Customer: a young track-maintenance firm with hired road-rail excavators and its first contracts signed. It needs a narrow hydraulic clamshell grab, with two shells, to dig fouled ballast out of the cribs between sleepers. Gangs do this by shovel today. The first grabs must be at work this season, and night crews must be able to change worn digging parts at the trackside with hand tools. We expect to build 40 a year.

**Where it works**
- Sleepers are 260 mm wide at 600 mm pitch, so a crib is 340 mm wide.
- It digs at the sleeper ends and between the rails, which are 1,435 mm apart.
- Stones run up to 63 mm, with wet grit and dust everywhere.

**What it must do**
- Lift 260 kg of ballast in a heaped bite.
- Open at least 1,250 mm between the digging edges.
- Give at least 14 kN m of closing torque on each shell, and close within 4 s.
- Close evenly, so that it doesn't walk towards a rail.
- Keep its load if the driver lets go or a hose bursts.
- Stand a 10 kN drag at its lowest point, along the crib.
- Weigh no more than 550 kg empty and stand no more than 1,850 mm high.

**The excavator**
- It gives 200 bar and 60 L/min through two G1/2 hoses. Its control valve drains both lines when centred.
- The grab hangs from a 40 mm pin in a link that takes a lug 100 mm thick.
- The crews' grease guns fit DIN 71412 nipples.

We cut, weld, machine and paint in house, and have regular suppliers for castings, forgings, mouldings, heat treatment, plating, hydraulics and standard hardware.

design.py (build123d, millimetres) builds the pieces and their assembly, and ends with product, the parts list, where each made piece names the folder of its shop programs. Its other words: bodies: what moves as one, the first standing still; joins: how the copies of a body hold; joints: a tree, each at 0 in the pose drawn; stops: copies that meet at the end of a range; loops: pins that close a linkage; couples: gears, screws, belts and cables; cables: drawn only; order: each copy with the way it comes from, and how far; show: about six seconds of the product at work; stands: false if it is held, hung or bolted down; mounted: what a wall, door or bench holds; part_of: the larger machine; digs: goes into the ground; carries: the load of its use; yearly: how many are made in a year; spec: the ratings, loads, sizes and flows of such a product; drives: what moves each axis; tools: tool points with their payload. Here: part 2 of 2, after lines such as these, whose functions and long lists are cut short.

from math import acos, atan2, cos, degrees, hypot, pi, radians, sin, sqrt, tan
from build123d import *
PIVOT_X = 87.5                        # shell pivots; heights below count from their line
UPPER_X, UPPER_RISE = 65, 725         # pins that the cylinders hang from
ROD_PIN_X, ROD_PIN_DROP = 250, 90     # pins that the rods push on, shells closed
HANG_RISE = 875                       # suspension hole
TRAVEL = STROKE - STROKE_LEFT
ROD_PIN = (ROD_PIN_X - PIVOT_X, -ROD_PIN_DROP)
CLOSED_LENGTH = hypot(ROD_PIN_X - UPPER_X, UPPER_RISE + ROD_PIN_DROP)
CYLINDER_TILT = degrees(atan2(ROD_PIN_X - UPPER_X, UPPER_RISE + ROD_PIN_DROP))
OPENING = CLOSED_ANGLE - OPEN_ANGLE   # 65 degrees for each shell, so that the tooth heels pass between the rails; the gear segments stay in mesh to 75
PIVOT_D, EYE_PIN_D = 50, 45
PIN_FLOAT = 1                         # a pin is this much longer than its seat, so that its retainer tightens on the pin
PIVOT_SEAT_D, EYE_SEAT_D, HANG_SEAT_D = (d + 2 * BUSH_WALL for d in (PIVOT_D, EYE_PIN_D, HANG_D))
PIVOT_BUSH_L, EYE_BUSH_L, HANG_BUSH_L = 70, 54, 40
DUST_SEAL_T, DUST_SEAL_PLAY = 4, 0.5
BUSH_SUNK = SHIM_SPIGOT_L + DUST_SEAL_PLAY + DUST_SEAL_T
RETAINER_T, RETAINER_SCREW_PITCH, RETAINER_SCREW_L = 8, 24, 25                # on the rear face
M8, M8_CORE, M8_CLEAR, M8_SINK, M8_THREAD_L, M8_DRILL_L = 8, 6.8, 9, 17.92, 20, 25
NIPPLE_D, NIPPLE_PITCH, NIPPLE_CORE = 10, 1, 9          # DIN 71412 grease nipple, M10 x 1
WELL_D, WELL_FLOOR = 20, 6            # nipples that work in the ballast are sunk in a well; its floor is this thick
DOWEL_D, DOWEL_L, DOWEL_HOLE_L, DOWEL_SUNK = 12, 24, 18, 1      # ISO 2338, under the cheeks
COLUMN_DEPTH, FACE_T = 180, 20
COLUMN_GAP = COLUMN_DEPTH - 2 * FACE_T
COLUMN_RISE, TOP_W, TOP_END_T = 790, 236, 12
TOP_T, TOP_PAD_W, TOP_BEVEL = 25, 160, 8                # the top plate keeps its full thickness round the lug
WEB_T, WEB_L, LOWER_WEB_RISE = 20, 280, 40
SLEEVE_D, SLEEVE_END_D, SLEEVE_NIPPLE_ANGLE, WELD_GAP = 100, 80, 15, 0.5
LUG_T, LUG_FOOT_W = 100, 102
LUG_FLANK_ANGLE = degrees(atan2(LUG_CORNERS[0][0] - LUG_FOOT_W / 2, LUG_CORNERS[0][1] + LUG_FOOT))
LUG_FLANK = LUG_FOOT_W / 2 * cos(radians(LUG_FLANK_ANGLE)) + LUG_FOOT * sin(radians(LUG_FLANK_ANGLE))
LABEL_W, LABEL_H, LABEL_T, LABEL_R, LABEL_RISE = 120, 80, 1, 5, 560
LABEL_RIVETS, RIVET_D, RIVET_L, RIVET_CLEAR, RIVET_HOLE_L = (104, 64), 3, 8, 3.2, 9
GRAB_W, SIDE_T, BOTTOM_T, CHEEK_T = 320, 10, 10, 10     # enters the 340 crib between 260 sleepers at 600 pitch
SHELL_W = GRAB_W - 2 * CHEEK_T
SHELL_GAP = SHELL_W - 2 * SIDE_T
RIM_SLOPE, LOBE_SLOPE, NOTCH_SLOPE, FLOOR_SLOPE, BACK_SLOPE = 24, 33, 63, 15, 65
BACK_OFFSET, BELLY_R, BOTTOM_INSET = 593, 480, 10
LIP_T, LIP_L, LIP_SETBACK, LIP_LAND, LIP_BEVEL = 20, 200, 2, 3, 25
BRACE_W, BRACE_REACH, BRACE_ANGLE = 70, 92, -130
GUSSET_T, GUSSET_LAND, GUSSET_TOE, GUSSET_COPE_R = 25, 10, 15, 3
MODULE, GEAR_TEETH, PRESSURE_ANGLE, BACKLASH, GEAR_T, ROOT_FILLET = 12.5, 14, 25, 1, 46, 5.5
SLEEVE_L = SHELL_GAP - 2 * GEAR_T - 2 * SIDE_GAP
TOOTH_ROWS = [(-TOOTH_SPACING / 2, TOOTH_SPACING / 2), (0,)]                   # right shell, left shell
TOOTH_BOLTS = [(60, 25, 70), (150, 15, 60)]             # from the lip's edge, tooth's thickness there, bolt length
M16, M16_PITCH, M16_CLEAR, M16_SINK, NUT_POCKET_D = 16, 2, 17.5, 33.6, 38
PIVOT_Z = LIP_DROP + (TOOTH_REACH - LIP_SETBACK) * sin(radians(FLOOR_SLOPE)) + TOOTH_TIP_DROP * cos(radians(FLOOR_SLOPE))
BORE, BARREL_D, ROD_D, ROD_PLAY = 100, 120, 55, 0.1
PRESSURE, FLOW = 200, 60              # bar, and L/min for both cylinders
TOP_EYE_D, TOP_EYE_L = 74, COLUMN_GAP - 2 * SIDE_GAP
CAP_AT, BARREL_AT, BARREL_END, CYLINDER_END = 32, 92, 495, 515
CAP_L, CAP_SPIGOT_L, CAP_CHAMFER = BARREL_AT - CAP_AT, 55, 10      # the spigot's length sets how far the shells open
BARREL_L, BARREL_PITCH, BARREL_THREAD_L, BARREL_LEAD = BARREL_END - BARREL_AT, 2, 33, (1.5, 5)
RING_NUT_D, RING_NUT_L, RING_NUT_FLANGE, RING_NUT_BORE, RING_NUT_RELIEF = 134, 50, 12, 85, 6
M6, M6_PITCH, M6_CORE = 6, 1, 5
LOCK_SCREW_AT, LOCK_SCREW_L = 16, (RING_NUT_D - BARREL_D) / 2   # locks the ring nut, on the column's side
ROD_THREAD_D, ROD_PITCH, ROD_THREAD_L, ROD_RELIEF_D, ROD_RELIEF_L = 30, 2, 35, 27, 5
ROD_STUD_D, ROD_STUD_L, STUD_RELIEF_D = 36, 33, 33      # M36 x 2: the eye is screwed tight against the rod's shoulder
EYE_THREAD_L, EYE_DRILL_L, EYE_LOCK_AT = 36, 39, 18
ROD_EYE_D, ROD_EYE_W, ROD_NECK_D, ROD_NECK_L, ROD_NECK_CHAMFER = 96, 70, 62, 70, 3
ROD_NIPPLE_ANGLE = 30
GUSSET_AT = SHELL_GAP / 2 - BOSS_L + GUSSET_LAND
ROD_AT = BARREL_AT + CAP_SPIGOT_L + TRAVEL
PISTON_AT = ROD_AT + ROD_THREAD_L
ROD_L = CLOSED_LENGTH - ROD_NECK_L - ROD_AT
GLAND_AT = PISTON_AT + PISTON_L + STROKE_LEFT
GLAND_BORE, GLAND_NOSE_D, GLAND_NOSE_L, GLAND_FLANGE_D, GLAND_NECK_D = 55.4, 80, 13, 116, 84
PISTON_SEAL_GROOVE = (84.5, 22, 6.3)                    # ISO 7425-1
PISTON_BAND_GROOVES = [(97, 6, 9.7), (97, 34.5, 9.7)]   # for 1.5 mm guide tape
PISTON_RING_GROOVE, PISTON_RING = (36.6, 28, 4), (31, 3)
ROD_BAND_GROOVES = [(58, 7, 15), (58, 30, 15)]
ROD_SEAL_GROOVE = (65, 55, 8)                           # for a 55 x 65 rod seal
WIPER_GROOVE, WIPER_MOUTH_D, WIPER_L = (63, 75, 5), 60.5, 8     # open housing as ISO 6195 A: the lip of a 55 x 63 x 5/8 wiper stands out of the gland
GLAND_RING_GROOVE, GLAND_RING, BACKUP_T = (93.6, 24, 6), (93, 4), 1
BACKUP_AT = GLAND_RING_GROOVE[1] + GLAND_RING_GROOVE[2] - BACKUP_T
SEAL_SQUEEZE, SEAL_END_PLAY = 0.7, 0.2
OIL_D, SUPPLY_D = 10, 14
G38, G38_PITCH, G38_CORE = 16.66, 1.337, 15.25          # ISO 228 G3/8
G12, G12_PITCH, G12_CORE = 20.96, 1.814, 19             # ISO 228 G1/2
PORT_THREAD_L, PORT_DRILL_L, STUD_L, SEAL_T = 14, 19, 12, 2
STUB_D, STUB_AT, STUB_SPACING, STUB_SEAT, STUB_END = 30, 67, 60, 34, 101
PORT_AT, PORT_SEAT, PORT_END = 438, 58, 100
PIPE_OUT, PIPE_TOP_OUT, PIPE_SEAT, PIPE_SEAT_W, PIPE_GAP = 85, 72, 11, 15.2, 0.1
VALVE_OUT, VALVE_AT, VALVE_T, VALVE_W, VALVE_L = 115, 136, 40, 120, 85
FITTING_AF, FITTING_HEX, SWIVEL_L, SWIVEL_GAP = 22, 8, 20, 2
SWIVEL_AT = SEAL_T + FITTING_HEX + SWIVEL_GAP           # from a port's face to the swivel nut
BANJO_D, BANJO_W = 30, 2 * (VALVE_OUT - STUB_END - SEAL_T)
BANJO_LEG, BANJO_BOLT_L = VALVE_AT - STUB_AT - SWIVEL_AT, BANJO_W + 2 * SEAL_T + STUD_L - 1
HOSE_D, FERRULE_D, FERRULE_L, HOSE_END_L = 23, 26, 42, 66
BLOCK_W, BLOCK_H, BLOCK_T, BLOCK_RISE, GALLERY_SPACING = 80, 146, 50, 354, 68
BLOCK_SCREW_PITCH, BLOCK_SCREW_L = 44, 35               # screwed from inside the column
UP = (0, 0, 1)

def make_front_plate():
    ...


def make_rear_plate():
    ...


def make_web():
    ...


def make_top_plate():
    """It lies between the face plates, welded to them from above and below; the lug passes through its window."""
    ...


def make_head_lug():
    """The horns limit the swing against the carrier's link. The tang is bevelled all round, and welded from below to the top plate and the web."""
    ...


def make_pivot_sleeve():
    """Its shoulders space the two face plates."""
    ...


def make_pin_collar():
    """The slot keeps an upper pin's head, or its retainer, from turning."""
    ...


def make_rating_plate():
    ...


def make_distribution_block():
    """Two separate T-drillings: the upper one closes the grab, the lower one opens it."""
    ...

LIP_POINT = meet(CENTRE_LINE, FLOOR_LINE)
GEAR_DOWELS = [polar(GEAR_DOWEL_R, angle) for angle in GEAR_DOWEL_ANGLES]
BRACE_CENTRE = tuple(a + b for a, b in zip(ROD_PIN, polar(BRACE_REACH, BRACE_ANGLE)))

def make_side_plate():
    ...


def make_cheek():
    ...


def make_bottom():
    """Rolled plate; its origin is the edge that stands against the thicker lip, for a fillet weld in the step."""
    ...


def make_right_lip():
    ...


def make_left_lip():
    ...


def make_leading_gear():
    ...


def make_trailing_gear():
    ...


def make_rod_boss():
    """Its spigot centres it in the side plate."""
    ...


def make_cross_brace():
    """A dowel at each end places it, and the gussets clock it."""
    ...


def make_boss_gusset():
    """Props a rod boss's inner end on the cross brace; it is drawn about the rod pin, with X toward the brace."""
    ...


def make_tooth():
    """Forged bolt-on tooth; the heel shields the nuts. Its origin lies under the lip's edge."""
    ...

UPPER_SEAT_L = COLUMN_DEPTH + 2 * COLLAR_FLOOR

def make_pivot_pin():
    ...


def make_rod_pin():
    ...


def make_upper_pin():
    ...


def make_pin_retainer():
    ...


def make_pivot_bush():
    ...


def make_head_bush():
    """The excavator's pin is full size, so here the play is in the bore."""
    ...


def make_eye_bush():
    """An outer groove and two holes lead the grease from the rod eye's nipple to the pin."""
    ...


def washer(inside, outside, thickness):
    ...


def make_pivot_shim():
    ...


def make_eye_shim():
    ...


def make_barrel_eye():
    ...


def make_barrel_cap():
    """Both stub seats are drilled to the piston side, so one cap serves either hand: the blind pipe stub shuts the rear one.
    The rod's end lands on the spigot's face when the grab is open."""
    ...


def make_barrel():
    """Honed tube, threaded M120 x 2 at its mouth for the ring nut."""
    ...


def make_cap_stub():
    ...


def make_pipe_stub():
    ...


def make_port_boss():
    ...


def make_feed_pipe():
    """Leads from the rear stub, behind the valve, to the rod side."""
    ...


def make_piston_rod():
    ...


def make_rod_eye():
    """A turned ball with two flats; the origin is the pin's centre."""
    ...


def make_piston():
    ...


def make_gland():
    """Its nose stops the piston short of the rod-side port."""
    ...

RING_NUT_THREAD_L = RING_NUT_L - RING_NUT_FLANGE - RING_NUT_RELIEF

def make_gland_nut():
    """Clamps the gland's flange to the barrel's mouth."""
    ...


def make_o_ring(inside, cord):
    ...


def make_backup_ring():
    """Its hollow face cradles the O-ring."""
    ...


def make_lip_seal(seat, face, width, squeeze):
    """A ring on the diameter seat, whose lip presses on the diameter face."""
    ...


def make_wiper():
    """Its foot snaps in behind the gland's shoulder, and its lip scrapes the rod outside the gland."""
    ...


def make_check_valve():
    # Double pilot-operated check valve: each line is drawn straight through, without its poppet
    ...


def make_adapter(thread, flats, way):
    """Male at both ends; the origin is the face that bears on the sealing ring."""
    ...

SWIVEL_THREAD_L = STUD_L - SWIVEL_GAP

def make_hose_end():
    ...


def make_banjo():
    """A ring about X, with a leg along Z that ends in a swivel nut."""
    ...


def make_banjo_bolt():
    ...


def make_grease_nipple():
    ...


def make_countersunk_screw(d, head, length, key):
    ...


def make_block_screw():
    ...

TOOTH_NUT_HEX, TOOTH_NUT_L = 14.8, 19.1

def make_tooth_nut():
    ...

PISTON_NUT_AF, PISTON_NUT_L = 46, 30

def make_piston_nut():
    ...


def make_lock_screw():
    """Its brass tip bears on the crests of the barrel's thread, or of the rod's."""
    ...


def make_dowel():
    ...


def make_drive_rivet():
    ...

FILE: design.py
# ---------------------------------------------------------------- places; lists run right side first, then left
def to_front(x, y, z, turn=0):
    """Stands a piece up, with its Z toward the front."""
    return Pos(x, y, z) * Rot(90, 0, 0) * Rot(0, 0, turn)


def to_rear(x, y, z, turn=0):
    return to_front(x, y, z, turn) * Rot(0, 180, 0)


def both_ways(centres, start):
    """Two places on each centre's Z, this far to either side and facing away from it."""
    return [centre * flip * Pos(0, 0, start) for centre in centres for flip in (Rot(0, 0, 0), OVER)]


def along(station, out=0, across=0):
    """A place on each cylinder; across counts toward the front."""
    return [cylinder * Pos(out, hand * across, station) for cylinder, hand in zip(CYLINDERS, HANDS)]


def pairs(station, out):
    """The front and the rear oil line of each cylinder."""
    return [place for two in zip(along(station, out, STUB_SPACING / 2), along(station, out, -STUB_SPACING / 2)) for place in two]


def in_grooves(station, *grooves):
    return [cylinder * Pos(0, 0, station + start + SEAL_END_PLAY / 2) for cylinder in CYLINDERS for _, start, _ in grooves]


HANDS, SIDES = (1, -1), ("right", "left")
OVER, OUTWARD = Rot(180, 0, 0), Rot(0, 90, 0)
COLUMN = Pos(0, 0, PIVOT_Z)
HALVES = [COLUMN, COLUMN * Rot(0, 0, 180)]
SHELLS = [half * Pos(PIVOT_X, 0, 0) for half in HALVES]
CYLINDERS = [half * Pos(UPPER_X, 0, UPPER_RISE) * Rot(0, -CYLINDER_TILT, 0) * OVER for half in HALVES]
LIPS = [shell * Pos(LIP_POINT[0], 0, LIP_POINT[1]) * Rot(0, -FLOOR_SLOPE, 0) * Pos(LIP_SETBACK, 0, 0) for shell in SHELLS]
TEETH = [place * Pos(0, y, 0) for place, rows in zip(LIPS, TOOTH_ROWS) for y in rows]
SLEEVES = [shell * to_front(0, 0, 0) for shell in SHELLS]
BRACES = [place * Pos(*ROD_PIN) * Rot(0, 0, BRACE_ANGLE) for place in SLEEVES]
DOWELS = [place * Pos(*spot) for place in SLEEVES for spot in (*GEAR_DOWELS, BRACE_CENTRE)]
PIVOTS = [COLUMN * to_front(hand * PIVOT_X, 0, 0, -hand * RIM_SLOPE) for hand in HANDS]
ROD_PINS = [COLUMN * to_front(hand * ROD_PIN_X, 0, -ROD_PIN_DROP, -hand * RIM_SLOPE) for hand in HANDS]
UPPER_PINS = [COLUMN * to_front(hand * UPPER_X, 0, UPPER_RISE) for hand in HANDS]
RETAINERS = [place * OVER * Pos(0, 0, length / 2 + PIN_FLOAT)
             for places, length in ((PIVOTS, SHELL_W), (ROD_PINS, SHELL_W), (UPPER_PINS, UPPER_SEAT_L)) for place in places]
HEAD = COLUMN * to_front(0, 0, HANG_RISE)
BLOCK = COLUMN * to_front(0, -COLUMN_DEPTH / 2, BLOCK_RISE)
LABEL = COLUMN * to_rear(0, COLUMN_DEPTH / 2, LABEL_RISE)
GALLERIES = (GALLERY_SPACING / 2, -GALLERY_SPACING / 2)
SUPPLY_PORTS = [BLOCK * Pos(0, y, BLOCK_T) for y in GALLERIES]
BLOCK_PORTS = [BLOCK * Pos(hand * BLOCK_W / 2, y, BLOCK_T / 2) * Rot(0, hand * 90, 0) for hand in HANDS for y in GALLERIES]
HOSE_PORTS = BLOCK_PORTS + pairs(VALVE_AT + VALVE_L, VALVE_OUT)
ADAPTER_PORTS = HOSE_PORTS + [place * OVER for place in pairs(VALVE_AT, VALVE_OUT)]
BANJO_FACES = [place * OUTWARD for out in (STUB_END, VALVE_OUT + BANJO_W / 2) for place in pairs(STUB_AT, out)]
PIPE_TURN = degrees(atan2(STUB_SPACING / 2, PIPE_OUT - PIPE_TOP_OUT))
NIPPLES = [*[place * Rot(0, 0, SLEEVE_NIPPLE_ANGLE) * OUTWARD * Pos(0, 0, PIVOT_SEAT_D / 2 + WELL_FLOOR) for place in SLEEVES],
           *[place * OUTWARD for place in along(0, TOP_EYE_D / 2)],
           *[place * Rot(0, 90 - ROD_NIPPLE_ANGLE, 0) * Pos(0, 0, EYE_SEAT_D / 2 + WELL_FLOOR) for place in along(CLOSED_LENGTH)],
           HEAD * Rot(0, 0, 180 + LUG_FLANK_ANGLE) * OUTWARD * Pos(0, 0, LUG_FLANK)]

if __name__ == "__main__":
    web, pivot_sleeve, pin_collar = make_web(), make_pivot_sleeve(), make_pin_collar()
    side_plate, cheek, bottom, tooth = make_side_plate(), make_cheek(), make_bottom(), make_tooth()
    leading_gear, trailing_gear, rod_boss, cross_brace = make_leading_gear(), make_trailing_gear(), make_rod_boss(), make_cross_brace()
    pivot_pin, rod_pin, upper_pin, pin_retainer = make_pivot_pin(), make_rod_pin(), make_upper_pin(), make_pin_retainer()
    pivot_bush, eye_bush, head_bush = make_pivot_bush(), make_eye_bush(), make_head_bush()
    pivot_shim, eye_shim, boss_gusset = make_pivot_shim(), make_eye_shim(), make_boss_gusset()
    barrel_eye, barrel_cap, barrel, gland, gland_nut = make_barrel_eye(), make_barrel_cap(), make_barrel(), make_gland(), make_gland_nut()
    cap_stub, pipe_stub, port_boss, feed_pipe = make_cap_stub(), make_pipe_stub(), make_port_boss(), make_feed_pipe()
    piston_rod, rod_eye, piston, piston_nut = make_piston_rod(), make_rod_eye(), make_piston(), make_piston_nut()
    pivot_dust_seal = make_lip_seal(PIVOT_SEAT_D, PIVOT_D, DUST_SEAL_T, SEAL_SQUEEZE)
    eye_dust_seal = make_lip_seal(EYE_SEAT_D, EYE_PIN_D, DUST_SEAL_T, SEAL_SQUEEZE)
    piston_seal = make_lip_seal(PISTON_SEAL_GROOVE[0], BORE, PISTON_SEAL_GROOVE[2] - SEAL_END_PLAY, 1.5 * SEAL_SQUEEZE)
    rod_seal = make_lip_seal(ROD_SEAL_GROOVE[0], ROD_D, ROD_SEAL_GROOVE[2] - SEAL_END_PLAY, SEAL_SQUEEZE)
    piston_band = washer(PISTON_BAND_GROOVES[0][0], BORE - ROD_PLAY, PISTON_BAND_GROOVES[0][2] - SEAL_END_PLAY)
    rod_band = washer(ROD_D, ROD_BAND_GROOVES[0][0], ROD_BAND_GROOVES[0][2] - SEAL_END_PLAY)
    wiper, backup_ring, lock_screw, dowel = make_wiper(), make_backup_ring(), make_lock_screw(), make_dowel()
    gland_ring, piston_ring = make_o_ring(*GLAND_RING), make_o_ring(*PISTON_RING)
    check_valve, banjo, banjo_bolt, hose_end = make_check_valve(), make_banjo(), make_banjo_bolt(), make_hose_end()
    adapter, supply_nipple = make_adapter(G38, FITTING_AF, OIL_D), make_adapter(G12, 27, SUPPLY_D)
    port_washer, supply_washer = washer(17, 24, SEAL_T), washer(21.5, 29, SEAL_T)
    grease_nipple, block_screw, tooth_nut, drive_rivet = make_grease_nipple(), make_block_screw(), make_tooth_nut(), make_drive_rivet()
    retainer_screw = make_countersunk_screw(M8, M8_SINK, RETAINER_SCREW_L, 5)
    long_bolt, short_bolt = (make_countersunk_screw(M16, M16_SINK, length, 10) for _, _, length in TOOTH_BOLTS)

    assembly = Compound(children=[
        COLUMN * to_front(0, -COLUMN_GAP / 2, 0) * make_front_plate(),  # Front plate-1
        COLUMN * to_rear(0, COLUMN_GAP / 2, 0) * make_rear_plate(),  # Rear plate-1
        *[COLUMN * Pos(-WEB_T / 2, 0, z) * OUTWARD * web for z in (COLUMN_RISE - TOP_T - WEB_L / 2, LOWER_WEB_RISE + WEB_L / 2)],  # Web
        COLUMN * Pos(0, 0, COLUMN_RISE - TOP_T) * make_top_plate(),  # Top plate-1
        HEAD * Pos(0, 0, -LUG_T / 2) * make_head_lug(),  # Head lug-1
        *[place * Rot(0, 0, SLEEVE_NIPPLE_ANGLE) * pivot_sleeve for place in SLEEVES],  # Pivot sleeve
        *[place * pin_collar for place in both_ways(UPPER_PINS, COLUMN_DEPTH / 2)],  # Pin collar
        *[place * head_bush for place in both_ways([HEAD], LUG_T / 2 - HANG_BUSH_L)],  # Head bush
        *[place * pivot_bush for place in both_ways(PIVOTS, SLEEVE_L / 2 - BUSH_SUNK - PIVOT_BUSH_L)],  # Pivot bush
        *[place * pivot_dust_seal for place in both_ways(PIVOTS, SLEEVE_L / 2 - BUSH_SUNK)],  # Pivot dust seal
        LABEL * make_rating_plate(),  # Rating plate-1
        *[LABEL * place * Pos(0, 0, LABEL_T) * drive_rivet for place in GridLocations(*LABEL_RIVETS, 2, 2)],  # Drive rivet

        *[shell * to_front(0, y, 0) * side_plate for shell in SHELLS for y in (-SHELL_GAP / 2, SHELL_W / 2)],  # Side plate
        *[shell * to_front(0, y, 0) * cheek for shell in SHELLS for y in (-SHELL_W / 2, SHELL_W / 2 + CHEEK_T)],  # Cheek
        *[shell * to_front(0, GEAR_T - SHELL_GAP / 2, 0) * trailing_gear for shell in SHELLS],  # Trailing gear
        *[shell * to_front(0, SHELL_GAP / 2, 0) * leading_gear for shell in SHELLS],  # Leading gear
        *[place * rod_boss for place in both_ways([sleeve * Pos(*ROD_PIN) * OVER for sleeve in SLEEVES], -SHELL_GAP / 2)],  # Rod boss
        *[place * Pos(BRACE_REACH, 0) * cross_brace for place in BRACES],  # Cross brace
        *[place * Pos(0, 0, z) * boss_gusset for place in BRACES for z in (GUSSET_AT, -GUSSET_AT - GUSSET_T)],  # Boss gusset
        *[place * dowel for place in both_ways(DOWELS, SHELL_W / 2 - DOWEL_SUNK - DOWEL_L)],  # Dowel
        *[place * Pos(LIP_L, 0, BOTTOM_INSET) * bottom for place in LIPS],  # Bottom
        LIPS[0] * make_right_lip(),  # Right lip-1
        LIPS[1] * make_left_lip(),  # Left lip-1
        *[place * tooth for place in TEETH],  # Tooth
        *[place * Pos(TOOTH_BOLTS[0][0], 0, LIP_T) * long_bolt for place in TEETH],  # Long tooth bolt
        *[place * Pos(TOOTH_BOLTS[1][0], 0, LIP_T) * short_bolt for place in TEETH],  # Short tooth bolt
        *[place * Pos(x, 0, -seat) * OVER * tooth_nut for place in TEETH for x, seat, _ in TOOTH_BOLTS],  # Tooth nut

        *[place * Pos(0, 0, SHELL_W / 2) * pivot_pin for place in PIVOTS],  # Pivot pin
        *[place * Pos(0, 0, SHELL_W / 2) * rod_pin for place in ROD_PINS],  # Rod pin
        *[place * Pos(0, 0, UPPER_SEAT_L / 2) * upper_pin for place in UPPER_PINS],  # Upper pin
        *[place * pin_retainer for place in RETAINERS],  # Pin retainer
        *[place * Pos(hand * RETAINER_SCREW_PITCH / 2, 0, RETAINER_T) * retainer_screw for place in RETAINERS for hand in HANDS],  # Retainer screw
        *[place * pivot_shim for place in both_ways(PIVOTS, SLEEVE_L / 2)],  # Pivot shim
        *[place * eye_shim for place in both_ways(UPPER_PINS, TOP_EYE_L / 2)],  # Eye shim
        *[place * eye_shim for place in both_ways(ROD_PINS, ROD_EYE_W / 2)],  # Eye shim
        *[place * eye_bush for place in both_ways(UPPER_PINS, TOP_EYE_L / 2 - BUSH_SUNK - EYE_BUSH_L)],  # Eye bush
        *[place * Pos(0, 0, -EYE_BUSH_L / 2) * eye_bush for place in ROD_PINS],  # Eye bush
        *[place * eye_dust_seal for place in both_ways(UPPER_PINS, TOP_EYE_L / 2 - BUSH_SUNK)],  # Eye dust seal
        *[place * eye_dust_seal for place in both_ways(ROD_PINS, ROD_EYE_W / 2 - BUSH_SUNK)],  # Eye dust seal
        *[place * grease_nipple for place in NIPPLES],  # Grease nipple

        *[place * to_front(0, 0, 0) * barrel_eye for place in CYLINDERS],  # Barrel eye
        *[place * barrel_cap for place in along(CAP_AT)],  # Barrel cap
        *[place * barrel for place in along(BARREL_AT)],  # Barrel
        *[place * OUTWARD * cap_stub for place in along(STUB_AT, STUB_SEAT, STUB_SPACING / 2)],  # Cap stub
        *[place * OUTWARD * Rot(0, 0, 180) * pipe_stub for place in along(STUB_AT, STUB_SEAT, -STUB_SPACING / 2)],  # Pipe stub
        *[place * OUTWARD * port_boss for place in along(PORT_AT, PORT_SEAT)],  # Port boss
        *[place * Rot(0, 0, hand * PIPE_TURN) * feed_pipe for place, hand in zip(along(STUB_AT + PIPE_SEAT + PIPE_GAP, PIPE_TOP_OUT, -STUB_SPACING / 2), HANDS)],  # Feed pipe
        *[place * gland for place in along(GLAND_AT)],  # Gland
        *[place * gland_nut for place in along(CYLINDER_END - RING_NUT_L)],  # Gland nut
        *[place * OUTWARD * OVER * lock_screw for place in along(CYLINDER_END - RING_NUT_L + LOCK_SCREW_AT, -RING_NUT_D / 2)],  # Lock screw
        *[place * OUTWARD * OVER * lock_screw for place in along(CLOSED_LENGTH - ROD_NECK_L + EYE_LOCK_AT, -ROD_STUD_D / 2 - LOCK_SCREW_L)],  # Lock screw
        *[place * rod_band for place in in_grooves(GLAND_AT, *ROD_BAND_GROOVES)],  # Rod guide band
        *[place * rod_seal for place in in_grooves(GLAND_AT, ROD_SEAL_GROOVE)],  # Rod seal
        *[place * wiper for place in in_grooves(GLAND_AT, WIPER_GROOVE)],  # Wiper
        *[place * backup_ring for place in along(GLAND_AT + BACKUP_AT)],  # Backup ring
        *[place * gland_ring for place in along(GLAND_AT + BACKUP_AT - GLAND_RING[1] / 2)],  # Gland O-ring
        *[place * piston_rod for place in along(ROD_AT)],  # Piston rod
        *[place * rod_eye for place in along(CLOSED_LENGTH)],  # Rod eye
        *[place * piston for place in along(PISTON_AT)],  # Piston
        *[place * OVER * piston_nut for place in along(PISTON_AT)],  # Piston nut
        *[place * piston_seal for place in in_grooves(PISTON_AT, PISTON_SEAL_GROOVE)],  # Piston seal
        *[place * piston_band for place in in_grooves(PISTON_AT, *PISTON_BAND_GROOVES)],  # Piston guide band
        *[place * piston_ring for place in along(PISTON_AT + PISTON_RING_GROOVE[1] + PISTON_RING_GROOVE[2] / 2)],  # Piston O-ring

        BLOCK * make_distribution_block(),  # Distribution block-1
        *[BLOCK * Pos(hand * BLOCK_SCREW_PITCH / 2, 0, -FACE_T) * OVER * block_screw for hand in HANDS],  # Block screw
        *[place * supply_washer for place in SUPPLY_PORTS],  # Supply washer
        *[place * Pos(0, 0, SEAL_T) * supply_nipple for place in SUPPLY_PORTS],  # Supply nipple
        *[place * check_valve for place in along(VALVE_AT, VALVE_OUT)],  # Check valve
        *[place * port_washer for place in ADAPTER_PORTS + BANJO_FACES],  # Port washer
        *[place * Pos(0, 0, SEAL_T) * adapter for place in ADAPTER_PORTS],  # Adapter
        *[place * Pos(0, 0, SWIVEL_AT) * hose_end for place in HOSE_PORTS],  # Hose end
        *[place * banjo for place in pairs(STUB_AT, VALVE_OUT)],  # Banjo
        *[place * OUTWARD * banjo_bolt for place in pairs(STUB_AT, VALVE_OUT + BANJO_W / 2 + SEAL_T)],  # Banjo bolt
    ])


# ---------------------------------------------------------------- the product
YELLOW, SLATE, PLATED = "#fdd020 paint", "#4b565e paint", "#f0c39c zinc steel"
S355, WEAR = "structural steel S355", "wear steel 450 HB"
TEMPERED, BUSH_STEEL = "alloy steel 42CrMo4", "case-hardening steel 16MnCr5"      # 42CrMo4 is bought quenched and tempered, yield 650
FRONT, REAR = (0, -1, 0), (0, 1, 0)


def made(material, finish, *names, **more):
    return {name: {"folder": name.lower().replace(" ", "_"), "material": material, "finish": finish, **more} for name in names}


def bought(name, material, finish, *threads, **more):
    return {"bought": name, "material": material, "finish": finish, **({"threads": list(threads)} if threads else {}), **more}


def thread(male, d, pitch, start, end, y=0):
    return {"male": male, "d": d, "pitch": pitch, "from": [0, y, start], "to": [0, y, end]}


def copies(name, *numbers):
    return [f"{name}-{n}" for n in numbers]


def two(name, n):
    """The n-th pair of a piece's copies."""
    return copies(name, 2 * n - 1, 2 * n)


def point(place, z=0):
    return list((place * Pos(0, 0, z)).position)


def put(names, way=None, travel=0):
    return {"put": [names] if isinstance(names, str) else names, **({"from": list(way), "travel": travel} if travel else {})}


def from_both_ends(names, travel):
    return [put(names[0], FRONT, travel), put(names[1], REAR, travel)]


def opened(names):
    """Seals and guide tapes are stretched or folded into their grooves."""
    return {**put(names), "in_place": "opened"}


def pin_set(name, n):
    """A pin with the n-th retainer and its screws."""
    return [name, f"Pin retainer-{n}", *two("Retainer screw", n)]


def pinning(name, n):
    return [put(name, FRONT, 400), put(f"Pin retainer-{n}", REAR, 100), put(two("Retainer screw", n), REAR, 100)]


def teeth_of(n):
    return (1, 2) if n == 1 else (3,)


def lip_of(n):
    return f"{SIDES[n - 1].title()} lip-1"


def gears_of(n):
    return (f"Trailing gear-{n}", f"Leading gear-{n}")


def dowels(n, wall):
    """Those of a shell's first or second wall: two for the gear, then one for the brace."""
    return copies("Dowel", *range(6 * n - 5 + wall, 6 * n + 1, 2))


def shell_body(n):
    return [*two("Side plate", n), *two("Cheek", n), *gears_of(n), *two("Rod boss", n), *two("Boss gusset", n), f"Cross brace-{n}",
            f"Bottom-{n}", lip_of(n), *[c for k in teeth_of(n) for c in (f"Tooth-{k}", f"Long tooth bolt-{k}", f"Short tooth bolt-{k}", *two("Tooth nut", k))],
            *pin_set(f"Pivot pin-{n}", n), *pin_set(f"Rod pin-{n}", n + 2), *dowels(n, 0), *dowels(n, 1)]


def barrel_body(n):
    single = ("Barrel", "Barrel cap", "Barrel eye", "Cap stub", "Pipe stub", "Port boss", "Feed pipe", "Gland", "Gland nut", "Rod seal", "Wiper",
              "Gland O-ring", "Backup ring", "Lock screw", "Check valve")
    return [*[f"{name}-{n}" for name in single], *[c for name in ("Eye bush", "Eye dust seal", "Eye shim", "Rod guide band", "Banjo", "Banjo bolt") for c in two(name, n)],
            f"Grease nipple-{n + 2}", *two("Hose end", n + 2), *two("Adapter", n + 2), *two("Adapter", n + 4),
            *[c for k in (2, 4, 6, 8) for c in two("Port washer", n + k)]]


def rod_body(n):
    return [*[f"{name}-{n}" for name in ("Piston rod", "Rod eye", "Piston", "Piston nut", "Piston seal", "Piston O-ring")],
            *two("Piston guide band", n), f"Eye bush-{n + 4}", *two("Eye dust seal", n + 2), *two("Eye shim", n + 2), f"Grease nipple-{n + 4}", f"Lock screw-{n + 2}"]


def side_joins(n):
    """MAG fillets with legs of 8, and of 10 with 690 MPa wire round gears, gussets and braces; bevels are filled, and ground flush on the digging edges.
    Stubs, port boss and feed pipe are TIG welded with legs of 4. The welding jigs hold collars, cheeks, lips and bottoms."""
    # The beads are not drawn, and the dust seals are drawn without the oversize of their steel cases
    plates, faces = two("Side plate", n), ("Front plate-1", "Rear plate-1")
    welds = [*[(face, f"{name}-{n}") for face in faces for name in ("Web", "Pivot sleeve")], *zip(faces, two("Pin collar", n)),
             *zip(plates, two("Cheek", n)), *zip(plates, two("Rod boss", n)), *zip(plates, gears_of(n)),
             *[(plate, c) for plate in plates for c in (f"Bottom-{n}", lip_of(n), f"Cross brace-{n}")], (f"Bottom-{n}", lip_of(n)),
             *zip(two("Boss gusset", n), two("Rod boss", n)), *[(c, f"Cross brace-{n}") for c in two("Boss gusset", n)],
             *[(f"Barrel cap-{n}", f"{name}-{n}") for name in ("Barrel", "Barrel eye", "Cap stub", "Pipe stub")],
             (f"Barrel-{n}", f"Port boss-{n}"), (f"Feed pipe-{n}", f"Port boss-{n}"), (f"Feed pipe-{n}", f"Pipe stub-{n}")]
    pressed = [(f"Head bush-{n}", "Head lug-1"), *[(c, f"Pivot sleeve-{n}") for c in two("Pivot bush", n) + two("Pivot dust seal", n) + two("Pivot shim", n)],
               *[(c, f"Barrel eye-{n}") for c in two("Eye bush", n) + two("Eye dust seal", n) + two("Eye shim", n)],
               *[(c, f"Rod eye-{n}") for c in (f"Eye bush-{n + 4}", *two("Eye dust seal", n + 2), *two("Eye shim", n + 2))],
               *[pair for wall, gear in enumerate(gears_of(n)) for pair in zip(dowels(n, wall), (gear, gear, f"Cross brace-{n}"))]]
    return [[a, b, "weld"] for a, b in welds] + [[a, b, "press"] for a, b in pressed]


PISTON_AREA = pi / 4 * BORE ** 2
PUSH = round(PRESSURE / 10 * PISTON_AREA)               # N: 22 kN m and 33 kN at each lip as they meet, 29 kN m half open
PULL = round(PUSH * (1 - (ROD_D / BORE) ** 2))
ROD_SPEED = round(FLOW / 2 * 1e6 / 60 / PISTON_AREA)    # mm/s
CLOSING_TIME, OPENING_TIME = (round(TRAVEL / ROD_SPEED * force / PUSH, 1) for force in (PUSH, PULL))
CLOSING_TORQUE = 14e6                                   # N mm that each shell of such a grab must give
PAYLOAD = 260                                           # kg of ballast, heaped


def side_joints(n):
    side, axis = SIDES[n - 1], [0, -HANDS[n - 1], 0]
    return [{"name": f"{side} shell", "type": "hinge", "on": "column", "moves": f"{side} shell", "at": point(PIVOTS[n - 1]), "axis": axis,
             "range": [0, OPENING], "holds_by": "load"},      # its cylinder moves it, and the oil that the check valve locks in holds it
            {"name": f"{side} barrel", "type": "hinge", "on": "column", "moves": f"{side} barrel", "at": point(UPPER_PINS[n - 1]), "axis": axis},
            {"name": f"{side} rod", "type": "slide", "on": f"{side} barrel", "moves": f"{side} rod", "at": point(CYLINDERS[n - 1], GLAND_AT),
             "axis": list(CYLINDERS[n - 1].z_axis.direction), "range": [-TRAVEL, 0]}]      # as far as the shell lets it go; unpinned it runs the whole stroke


def shell_steps(n):
    hand, plates = HANDS[n - 1], two("Side plate", n)
    near, far, inward = (0, -hand, 0), (0, hand, 0), LIPS[n - 1].z_axis.direction
    groups = {f"brace {n}": [put(f"Cross brace-{n}"), put(dowels(n, 0)[2], near, 30), put(dowels(n, 1)[2], far, 30)]}
    for wall, (outside, inside) in enumerate(((near, far), (far, near))):
        gear = gears_of(n)[wall]
        groups[gear] = [put(gear), put(dowels(n, wall)[:2], outside, 30)]
        groups[f"wall {plates[wall]}"] = [put(plates[wall]), put(f"@{gear}", inside, 60), put(two("Rod boss", n)[wall], inside, 130), put(two("Cheek", n)[wall], outside, 50)]
    groups[f"shell {n}"] = [
        put(f"@wall {plates[0]}"), put(lip_of(n), far, 320), put(f"Bottom-{n}", far, 320), put(f"@brace {n}", far, 320),
        put(two("Boss gusset", n), far, 320), put(f"@wall {plates[1]}", far, 200), put(copies("Tooth", *teeth_of(n)), -inward, 100),
        put(copies("Long tooth bolt", *teeth_of(n)) + copies("Short tooth bolt", *teeth_of(n)), inward, 100),
        put([c for k in teeth_of(n) for c in two("Tooth nut", k)], -inward, 80)]
    return [*[{"group": name, "steps": steps} for name, steps in groups.items()], put(f"@shell {n}", (hand, 0, 0), 400), *pinning(f"Pivot pin-{n}", n)]


def lining(n):
    """The n-th cylinder eye's dust seals, and the shims that shut them in."""
    return [*from_both_ends(two("Eye dust seal", n), 20), *from_both_ends(two("Eye shim", n), 20)]


def cylinder_steps(n):
    down, out = CYLINDERS[n - 1].z_axis.direction, CYLINDERS[n - 1].x_axis.direction
    groups = {
        # The cap's ports are faced and tapped, and the tube is threaded and honed, after these welds; the feed pipe is welded in last
        "cap": [put(f"Barrel cap-{n}"), put(f"Pipe stub-{n}", out, 80), put(f"Cap stub-{n}", out, 80), put(f"Barrel eye-{n}", -down, 40)],
        "tube": [put(f"Barrel-{n}"), put(f"Port boss-{n}", out, 40)],
        "barrel": [put(f"@tube {n}"), put(f"@cap {n}", -down, 60), put(f"Feed pipe-{n}", REAR, 100),
                   *from_both_ends(two("Eye bush", n), 80), *lining(n), put(f"Grease nipple-{n + 2}", out, 80)],
        "gland": [put(f"Gland-{n}"), opened([*two("Rod guide band", n), f"Rod seal-{n}", f"Wiper-{n}", f"Backup ring-{n}"]), opened(f"Gland O-ring-{n}")],
        "piston": [put(f"Piston-{n}"), opened([f"Piston O-ring-{n}", f"Piston seal-{n}", *two("Piston guide band", n)])],
        "eye": [put(f"Rod eye-{n}"), put(f"Eye bush-{n + 4}", FRONT, 80), *lining(n + 2), put(f"Grease nipple-{n + 4}", NIPPLES[n + 3].z_axis.direction, 40)],
        # The piston nut is tightened against a bar through the eye, which draws up both threads; they are set with threadlocker
        "rod": [put(f"Piston rod-{n}"), put(f"@eye {n}", down, 50), put(f"Gland nut-{n}", -down, 200), put(f"@gland {n}", -down, 200),
                put(f"@piston {n}", -down, 100), put(f"Piston nut-{n}", -down, 50), put(f"Lock screw-{n + 2}", -out, 30)],
        # The ring nut rides loose on the rod, and is screwed on once the gland is home
        "cylinder": [put(f"@barrel {n}"), put(f"@rod {n}", down, 200), put(f"Lock screw-{n}", -out, 20)],
        "valve": [put(f"Check valve-{n}"), put(two("Port washer", n + 2), down, 20), put(two("Adapter", n + 2), down, 30),
                  put(two("Port washer", n + 4), -down, 20), put(two("Adapter", n + 4), -down, 30), put(two("Banjo", n), -down, 30)]}
    return [*[{"group": f"{name} {n}", "steps": steps} for name, steps in groups.items()],
            put(f"@cylinder {n}", (HANDS[n - 1], 0, 0), 500), *pinning(f"Upper pin-{n}", n + 4), *pinning(f"Rod pin-{n}", n + 2),
            put(two("Port washer", n + 6), out, 60), put(f"@valve {n}", out, 100), put(two("Port washer", n + 8), out, 60), put(two("Banjo bolt", n), out, 80),
            put(two("Port washer", n), (HANDS[n - 1], 0, 0), 60), put(two("Adapter", n), (HANDS[n - 1], 0, 0), 60),
            # Each hose comes with both its ends crimped on
            put(two("Hose end", n), (HANDS[n - 1], 0, 0), 60), put(two("Hose end", n + 2), down, 60)]


COLUMN_STEPS = [
    # The lug is welded into the top plate on the bench, at 125 C: a fillet of 15 above, and its bevel filled below; the seams are crack-tested
    {"group": "head", "steps": [put("Top plate-1"), put("Head lug-1", UP, 40)]},
    put("Rear plate-1"), put(two("Pivot sleeve", 1), FRONT, 60), put(two("Web", 1), FRONT, 220), put("Front plate-1", FRONT, 60), put("@head", UP, 60),
    *from_both_ends([copies("Pin collar", 1, 3), copies("Pin collar", 2, 4)], 40),
    *from_both_ends([copies("Pivot bush", 1, 3), copies("Pivot bush", 2, 4)], 120),
    *from_both_ends([copies("Pivot dust seal", 1, 3), copies("Pivot dust seal", 2, 4)], 40),
    *from_both_ends([copies("Pivot shim", 1, 3), copies("Pivot shim", 2, 4)], 40), *from_both_ends(two("Head bush", 1), 140),
    *[put(f"Grease nipple-{k}", NIPPLES[k - 1].z_axis.direction, 120) for k in (1, 2, 7)],
    put("Distribution block-1", FRONT, 60), put(two("Block screw", 1), REAR, 280)]

# Points (x, y, height) and headings on the upper and the lower hose, which are 230 and 325 long between their ferrules
# They sag a little, to keep a bend radius of 60
HOSE_BOWS = [[((175, -117, 376), (0.95, 0.18, -0.24)), ((224, -89, 375), (0.66, 0.72, 0.22)), ((247, -51, 403), (0.16, 0.63, 0.76))],
             [((198, -123, 331), (0.95, 0.16, 0.28)), ((256, -74, 355), (0.32, 0.91, 0.25)), ((260, -4, 385), (0.03, 0.76, 0.65))]]


def hose(n, line):
    """Compact two-braid hose, DN10, 330 bar, least bend radius 55, in a spiral guard; its bow lets the barrel swing."""
    start, end = HOSE_PORTS[2 * n - 2 + line], HOSE_PORTS[2 * n + 2 + line]
    hand, barrel = HANDS[n - 1], f"{SIDES[n - 1]} barrel"
    return {"d": HOSE_D, "finish": "#2f3a42 rubber", "through": [
        ["column", point(start, SWIVEL_AT + HOSE_END_L), list(start.z_axis.direction)],
        *[[body, [hand * x, y, PIVOT_Z + rise], [hand * u, v, w]] for body, ((x, y, rise), (u, v, w)) in zip(("column", barrel, barrel), HOSE_BOWS[line])],
        [barrel, point(end, SWIVEL_AT + HOSE_END_L), list(-end.z_axis.direction)]]}

def flows(n):
    chambers = (point(CYLINDERS[n - 1], BARREL_AT + CAP_SPIGOT_L + 3), point(along(PORT_AT, (BORE + GLAND_NOSE_D) / 4)[n - 1]))
    tail = lambda k: point(HOSE_PORTS[k], SWIVEL_AT + HOSE_END_L - FERRULE_L / 2)
    ends = [pair for line in (0, 1) for pair in ((point(SUPPLY_PORTS[line], SEAL_T), tail(2 * n - 2 + line)),
                                                 (tail(2 * n + 2 + line), chambers[line]))]
    return [{"of": "hydraulic oil", "bar": PRESSURE, "in": a, "out": b, "bore": 6} for a, b in ends]


product = {
    "name": "Hydraulic clamshell ballast grab",
    "yearly": 40,
    "pieces": {
        **made(S355, YELLOW, "Front plate", "Rear plate", "Web", "Top plate", "Head lug", "Pivot sleeve", "Pin collar", "Distribution block",
               "Rod boss", "Cross brace", "Barrel eye", "Barrel cap", "Cap stub", "Pipe stub", "Port boss"),
        **made(S355, YELLOW, "Rod eye", threads=[thread(False, ROD_STUD_D, ROD_PITCH, -ROD_NECK_L, EYE_THREAD_L - ROD_NECK_L)]),
        **made(WEAR, YELLOW, "Side plate", "Bottom", "Right lip", "Left lip", "Boss gusset"),
        **made(WEAR, SLATE, "Cheek", "Leading gear", "Trailing gear"),
        **made(TEMPERED, SLATE, "Pivot pin", "Rod pin", "Upper pin"),
        **made(S355, SLATE, "Pin retainer"),
        **made(BUSH_STEEL, "blackened steel", "Pivot bush", "Eye bush", "Head bush"),
        **made(S355, "blackened steel", "Pivot shim", "Eye shim"),
        **made("aluminium 5052-H32", "aluminium", "Rating plate"),
        **made(S355, YELLOW, "Feed pipe"),
        **made(S355, YELLOW, "Barrel", threads=[thread(True, BARREL_D, BARREL_PITCH, BARREL_L - BARREL_THREAD_L, BARREL_L)]),
        **made(TEMPERED, YELLOW, "Gland nut", threads=[thread(False, BARREL_D, BARREL_PITCH, 0, RING_NUT_THREAD_L)]),
        **made("ductile iron", "blackened steel", "Gland"),
        **made(TEMPERED, "steel", "Piston"),
        **made(TEMPERED, "#55565e chrome", "Piston rod", threads=[thread(True, ROD_STUD_D, ROD_PITCH, ROD_L + ROD_RELIEF_L, ROD_L + ROD_STUD_L)]),
        "Tooth": bought("forged bolt-on bucket tooth, boron steel, two M16 at 90", "steel", YELLOW),
        "Long tooth bolt": bought("countersunk socket bolt M16 x 70, class 10.9", "steel", YELLOW, thread(True, M16, M16_PITCH, -26, -TOOTH_BOLTS[0][2])),
        "Short tooth bolt": bought("countersunk socket bolt M16 x 60, class 10.9", "steel", YELLOW, thread(True, M16, M16_PITCH, -16, -TOOTH_BOLTS[1][2])),
        "Tooth nut": bought("full-height nylon-insert lock nut M16, class 10", "steel", YELLOW, thread(False, M16, M16_PITCH, 0, TOOTH_NUT_HEX)),
        "Retainer screw": {"bought": f"ISO10642 M8x{RETAINER_SCREW_L} with locking patch"},
        "Block screw": {"bought": f"ISO4762 M10x{BLOCK_SCREW_L} with locking patch"},
        "Lock screw": bought("brass-tipped set screw M6 x 6 with locking patch", "steel", "blackened steel", thread(True, M6, M6_PITCH, 0, 1 - LOCK_SCREW_L)),
        "Dowel": {"bought": f"ISO2338 {DOWEL_D}x{DOWEL_L}"},
        "Drive rivet": bought("round-head grooved pin ISO 8746 3 x 8", "stainless steel 304", "stainless steel"),
        "Piston nut": bought("all-metal lock nut M30 x 2, class 10", "steel", "steel", thread(False, ROD_THREAD_D, ROD_PITCH, 0, PISTON_NUT_L)),      # 750 N m
        "Grease nipple": bought("grease nipple DIN 71412 A M10 x 1", "steel", "zinc steel", thread(True, NIPPLE_D, NIPPLE_PITCH, 0, -5.5)),
        # Lip seals are drawn as solid rings, with the lip as it stands before it is squeezed
        "Pivot dust seal": bought("pin dust lip seal 50 x 60 x 4", "rubber NBR", "black rubber"),
        "Eye dust seal": bought("pin dust lip seal 45 x 55 x 4", "rubber NBR", "black rubber"),
        "Piston seal": bought("double-acting piston seal 100 x 84.5 x 6.3, fabric-reinforced NBR, 400 bar", "rubber NBR", "black rubber"),
        "Rod seal": bought("rod lip seal 55 x 65 x 8, fabric-reinforced NBR, 400 bar", "rubber NBR", "black rubber"),
        "Wiper": bought("rod wiper 55 x 63 x 5/8, NBR", "rubber NBR", "black rubber"),
        "Piston guide band": bought("bronze-filled PTFE guide tape 9.7 x 1.5", "PTFE", "#8a5a2b plastic", flexible=True),
        "Rod guide band": bought("bronze-filled PTFE guide tape 15 x 1.5", "PTFE", "#8a5a2b plastic", flexible=True),
        "Backup ring": bought("back-up ring 93.6 x 100 x 1, NBR 90 Shore", "rubber NBR", "black rubber"),
        "Gland O-ring": {"bought": "ORING {}x{}".format(*GLAND_RING), "material": "rubber NBR"},
        "Piston O-ring": bought("O-ring {} x {}, NBR 90 Shore".format(*PISTON_RING), "rubber NBR", "black rubber"),      # pressed from both sides, with no back-up ring
        "Check valve": bought("double pilot-operated check valve G3/8, 350 bar, 50 L/min", "steel", "zinc steel",
                              *[thread(False, G38, G38_PITCH, z, z + PORT_THREAD_L, hand * STUB_SPACING / 2) for hand in HANDS for z in (0, VALVE_L - PORT_THREAD_L)]),
        "Adapter": bought("hydraulic adapter G3/8 male-male", "steel", PLATED,
                          thread(True, G38, G38_PITCH, 0, -STUD_L), thread(True, G38, G38_PITCH, FITTING_HEX, FITTING_HEX + STUD_L)),
        "Supply nipple": bought("hydraulic adapter G1/2 male-male", "steel", PLATED,
                                thread(True, G12, G12_PITCH, 0, -STUD_L), thread(True, G12, G12_PITCH, FITTING_HEX, FITTING_HEX + STUD_L),
                                hosted=True),      # only its outer thread goes into the excavator's hose
        "Port washer": bought("copper sealing washer G3/8", "copper", "copper"),
        "Supply washer": bought("copper sealing washer G1/2", "copper", "copper"),
        "Hose end": bought("crimped swivel fitting G3/8 female, DN10", "steel", PLATED, thread(False, G38, G38_PITCH, 0, SWIVEL_THREAD_L)),
        "Banjo": bought("banjo G3/8 with swivel female leg", "steel", PLATED, thread(False, G38, G38_PITCH, BANJO_LEG - SWIVEL_THREAD_L, BANJO_LEG)),
        "Banjo bolt": bought("banjo bolt G3/8", "steel", PLATED, thread(True, G38, G38_PITCH, PORT_THREAD_L - BANJO_BOLT_L, -BANJO_BOLT_L)),
    },
    "bodies": {"column": ["Head lug-1", "Front plate-1", "Rear plate-1"],
               **{f"{side} {name}": body(n) for n, side in enumerate(SIDES, 1) for name, body in (("shell", shell_body), ("barrel", barrel_body), ("rod", rod_body))}},
    "joins": [*[["Top plate-1", c, "weld"] for c in ("Front plate-1", "Rear plate-1", "Web-1", "Head lug-1")], ["Web-1", "Head lug-1", "weld"], *side_joins(1), *side_joins(2),
              *[[c, "Rear plate-1", "press"] for c in copies("Drive rivet", 1, 2, 3, 4)]],
    "joints": side_joints(1) + side_joints(2),
    "loops": [{"between": [f"{side} rod", f"{side} shell"], "at": point(place), "axis": [0, 1, 0]} for side, place in zip(SIDES, ROD_PINS)],
    # The rear pair of segments meshes likewise over the whole range, and takes half of the load
    "couples": [{"follows": "left shell", "drive": "right shell", "ratio": 1, "between": ["Leading gear-2", "Trailing gear-1"]}],
    # The rear cheeks and the side plates meet too
    "stops": [stop for n, side in enumerate(SIDES, 1) for stop in (
        {"joint": f"{side} shell", "at": 0, "between": ["Cheek-1", "Cheek-4"]},
        {"joint": f"{side} shell", "at": OPENING, "between": [f"Piston rod-{n}", f"Barrel cap-{n}"]})],
    # Force and speed are those of closing; opening has only PULL, and is faster. The brake is the check valve
    "drives": [{"joint": f"{side} rod", "by": [f"Barrel-{n}", f"Piston-{n}"], "rated": PUSH, "peak": PUSH, "speed": ROD_SPEED, "brake": True}
               for n, side in enumerate(SIDES, 1)],
    "tools": [{"on": lip_of(n), "at": point(place * Pos(LIP_L, 0, LIP_T)), "payload_kg": PAYLOAD / 2} for n, place in enumerate(LIPS, 1)],
    # There are no electrics. The excavator gives 200 bar and 60 L/min through a valve whose centre drains both lines; its lockout lever is the stop.
    # Closing: upper G1/2 nipple, upper hoses, front way of each check valve, front banjo, cap stub, piston side.
    # Opening: lower G1/2 nipple, lower hoses, rear way of each check valve, rear banjo, feed pipe, rod side.
    # With no pressure on either line, the check valves lock both cylinders.
    "cables": [hose(n, line) for n in (1, 2) for line in (0, 1)],
    "order": [*COLUMN_STEPS, *shell_steps(1), *shell_steps(2), *cylinder_steps(1), *cylinder_steps(2),
              put(two("Supply washer", 1), FRONT, 60), put(two("Supply nipple", 1), FRONT, 60),
              put("Rating plate-1", REAR, 100), put(copies("Drive rivet", 1, 2, 3, 4), REAR, 100)],
    "show": [{"move": {"right shell": OPENING}, "seconds": OPENING_TIME}, {"move": {"right shell": OPENING}, "seconds": 0.3}, {"move": {"right shell": 0}, "seconds": CLOSING_TIME}],
    "carries": [{"on": ["Bottom-1", "Bottom-2"], "newtons": round(PAYLOAD * 9.81)}],
    "stands": False,
    "mounted": ["Head lug-1"],      # it swings on the excavator's pin, in its two bushes
    "part_of": "road-rail excavator",
    "digs": [c for n in (1, 2) for c in shell_body(n) if any(word in c.lower() for word in ("tooth", "lip", "side plate", "cheek", "bottom"))],
    "spec": {
        "grams": 475000,
        "size": [1320, GRAB_W, 1680],
        "mates": [[c, "G1/2"] for c in two("Supply nipple", 1)],
        "loads": [*[{"in": c, "bar": PRESSURE} for c in two("Barrel", 1) + two("Feed pipe", 1)],
                  *[{"joint": f"{side} rod", "newtons": PUSH} for side in SIDES]],
        "work": [{"drive": "right rod", "by": "fluid", "out": "right shell", "travel": OPENING, "newtons": CLOSING_TORQUE, "rated": PUSH}],
        "flows": flows(1) + flows(2),
    },
}
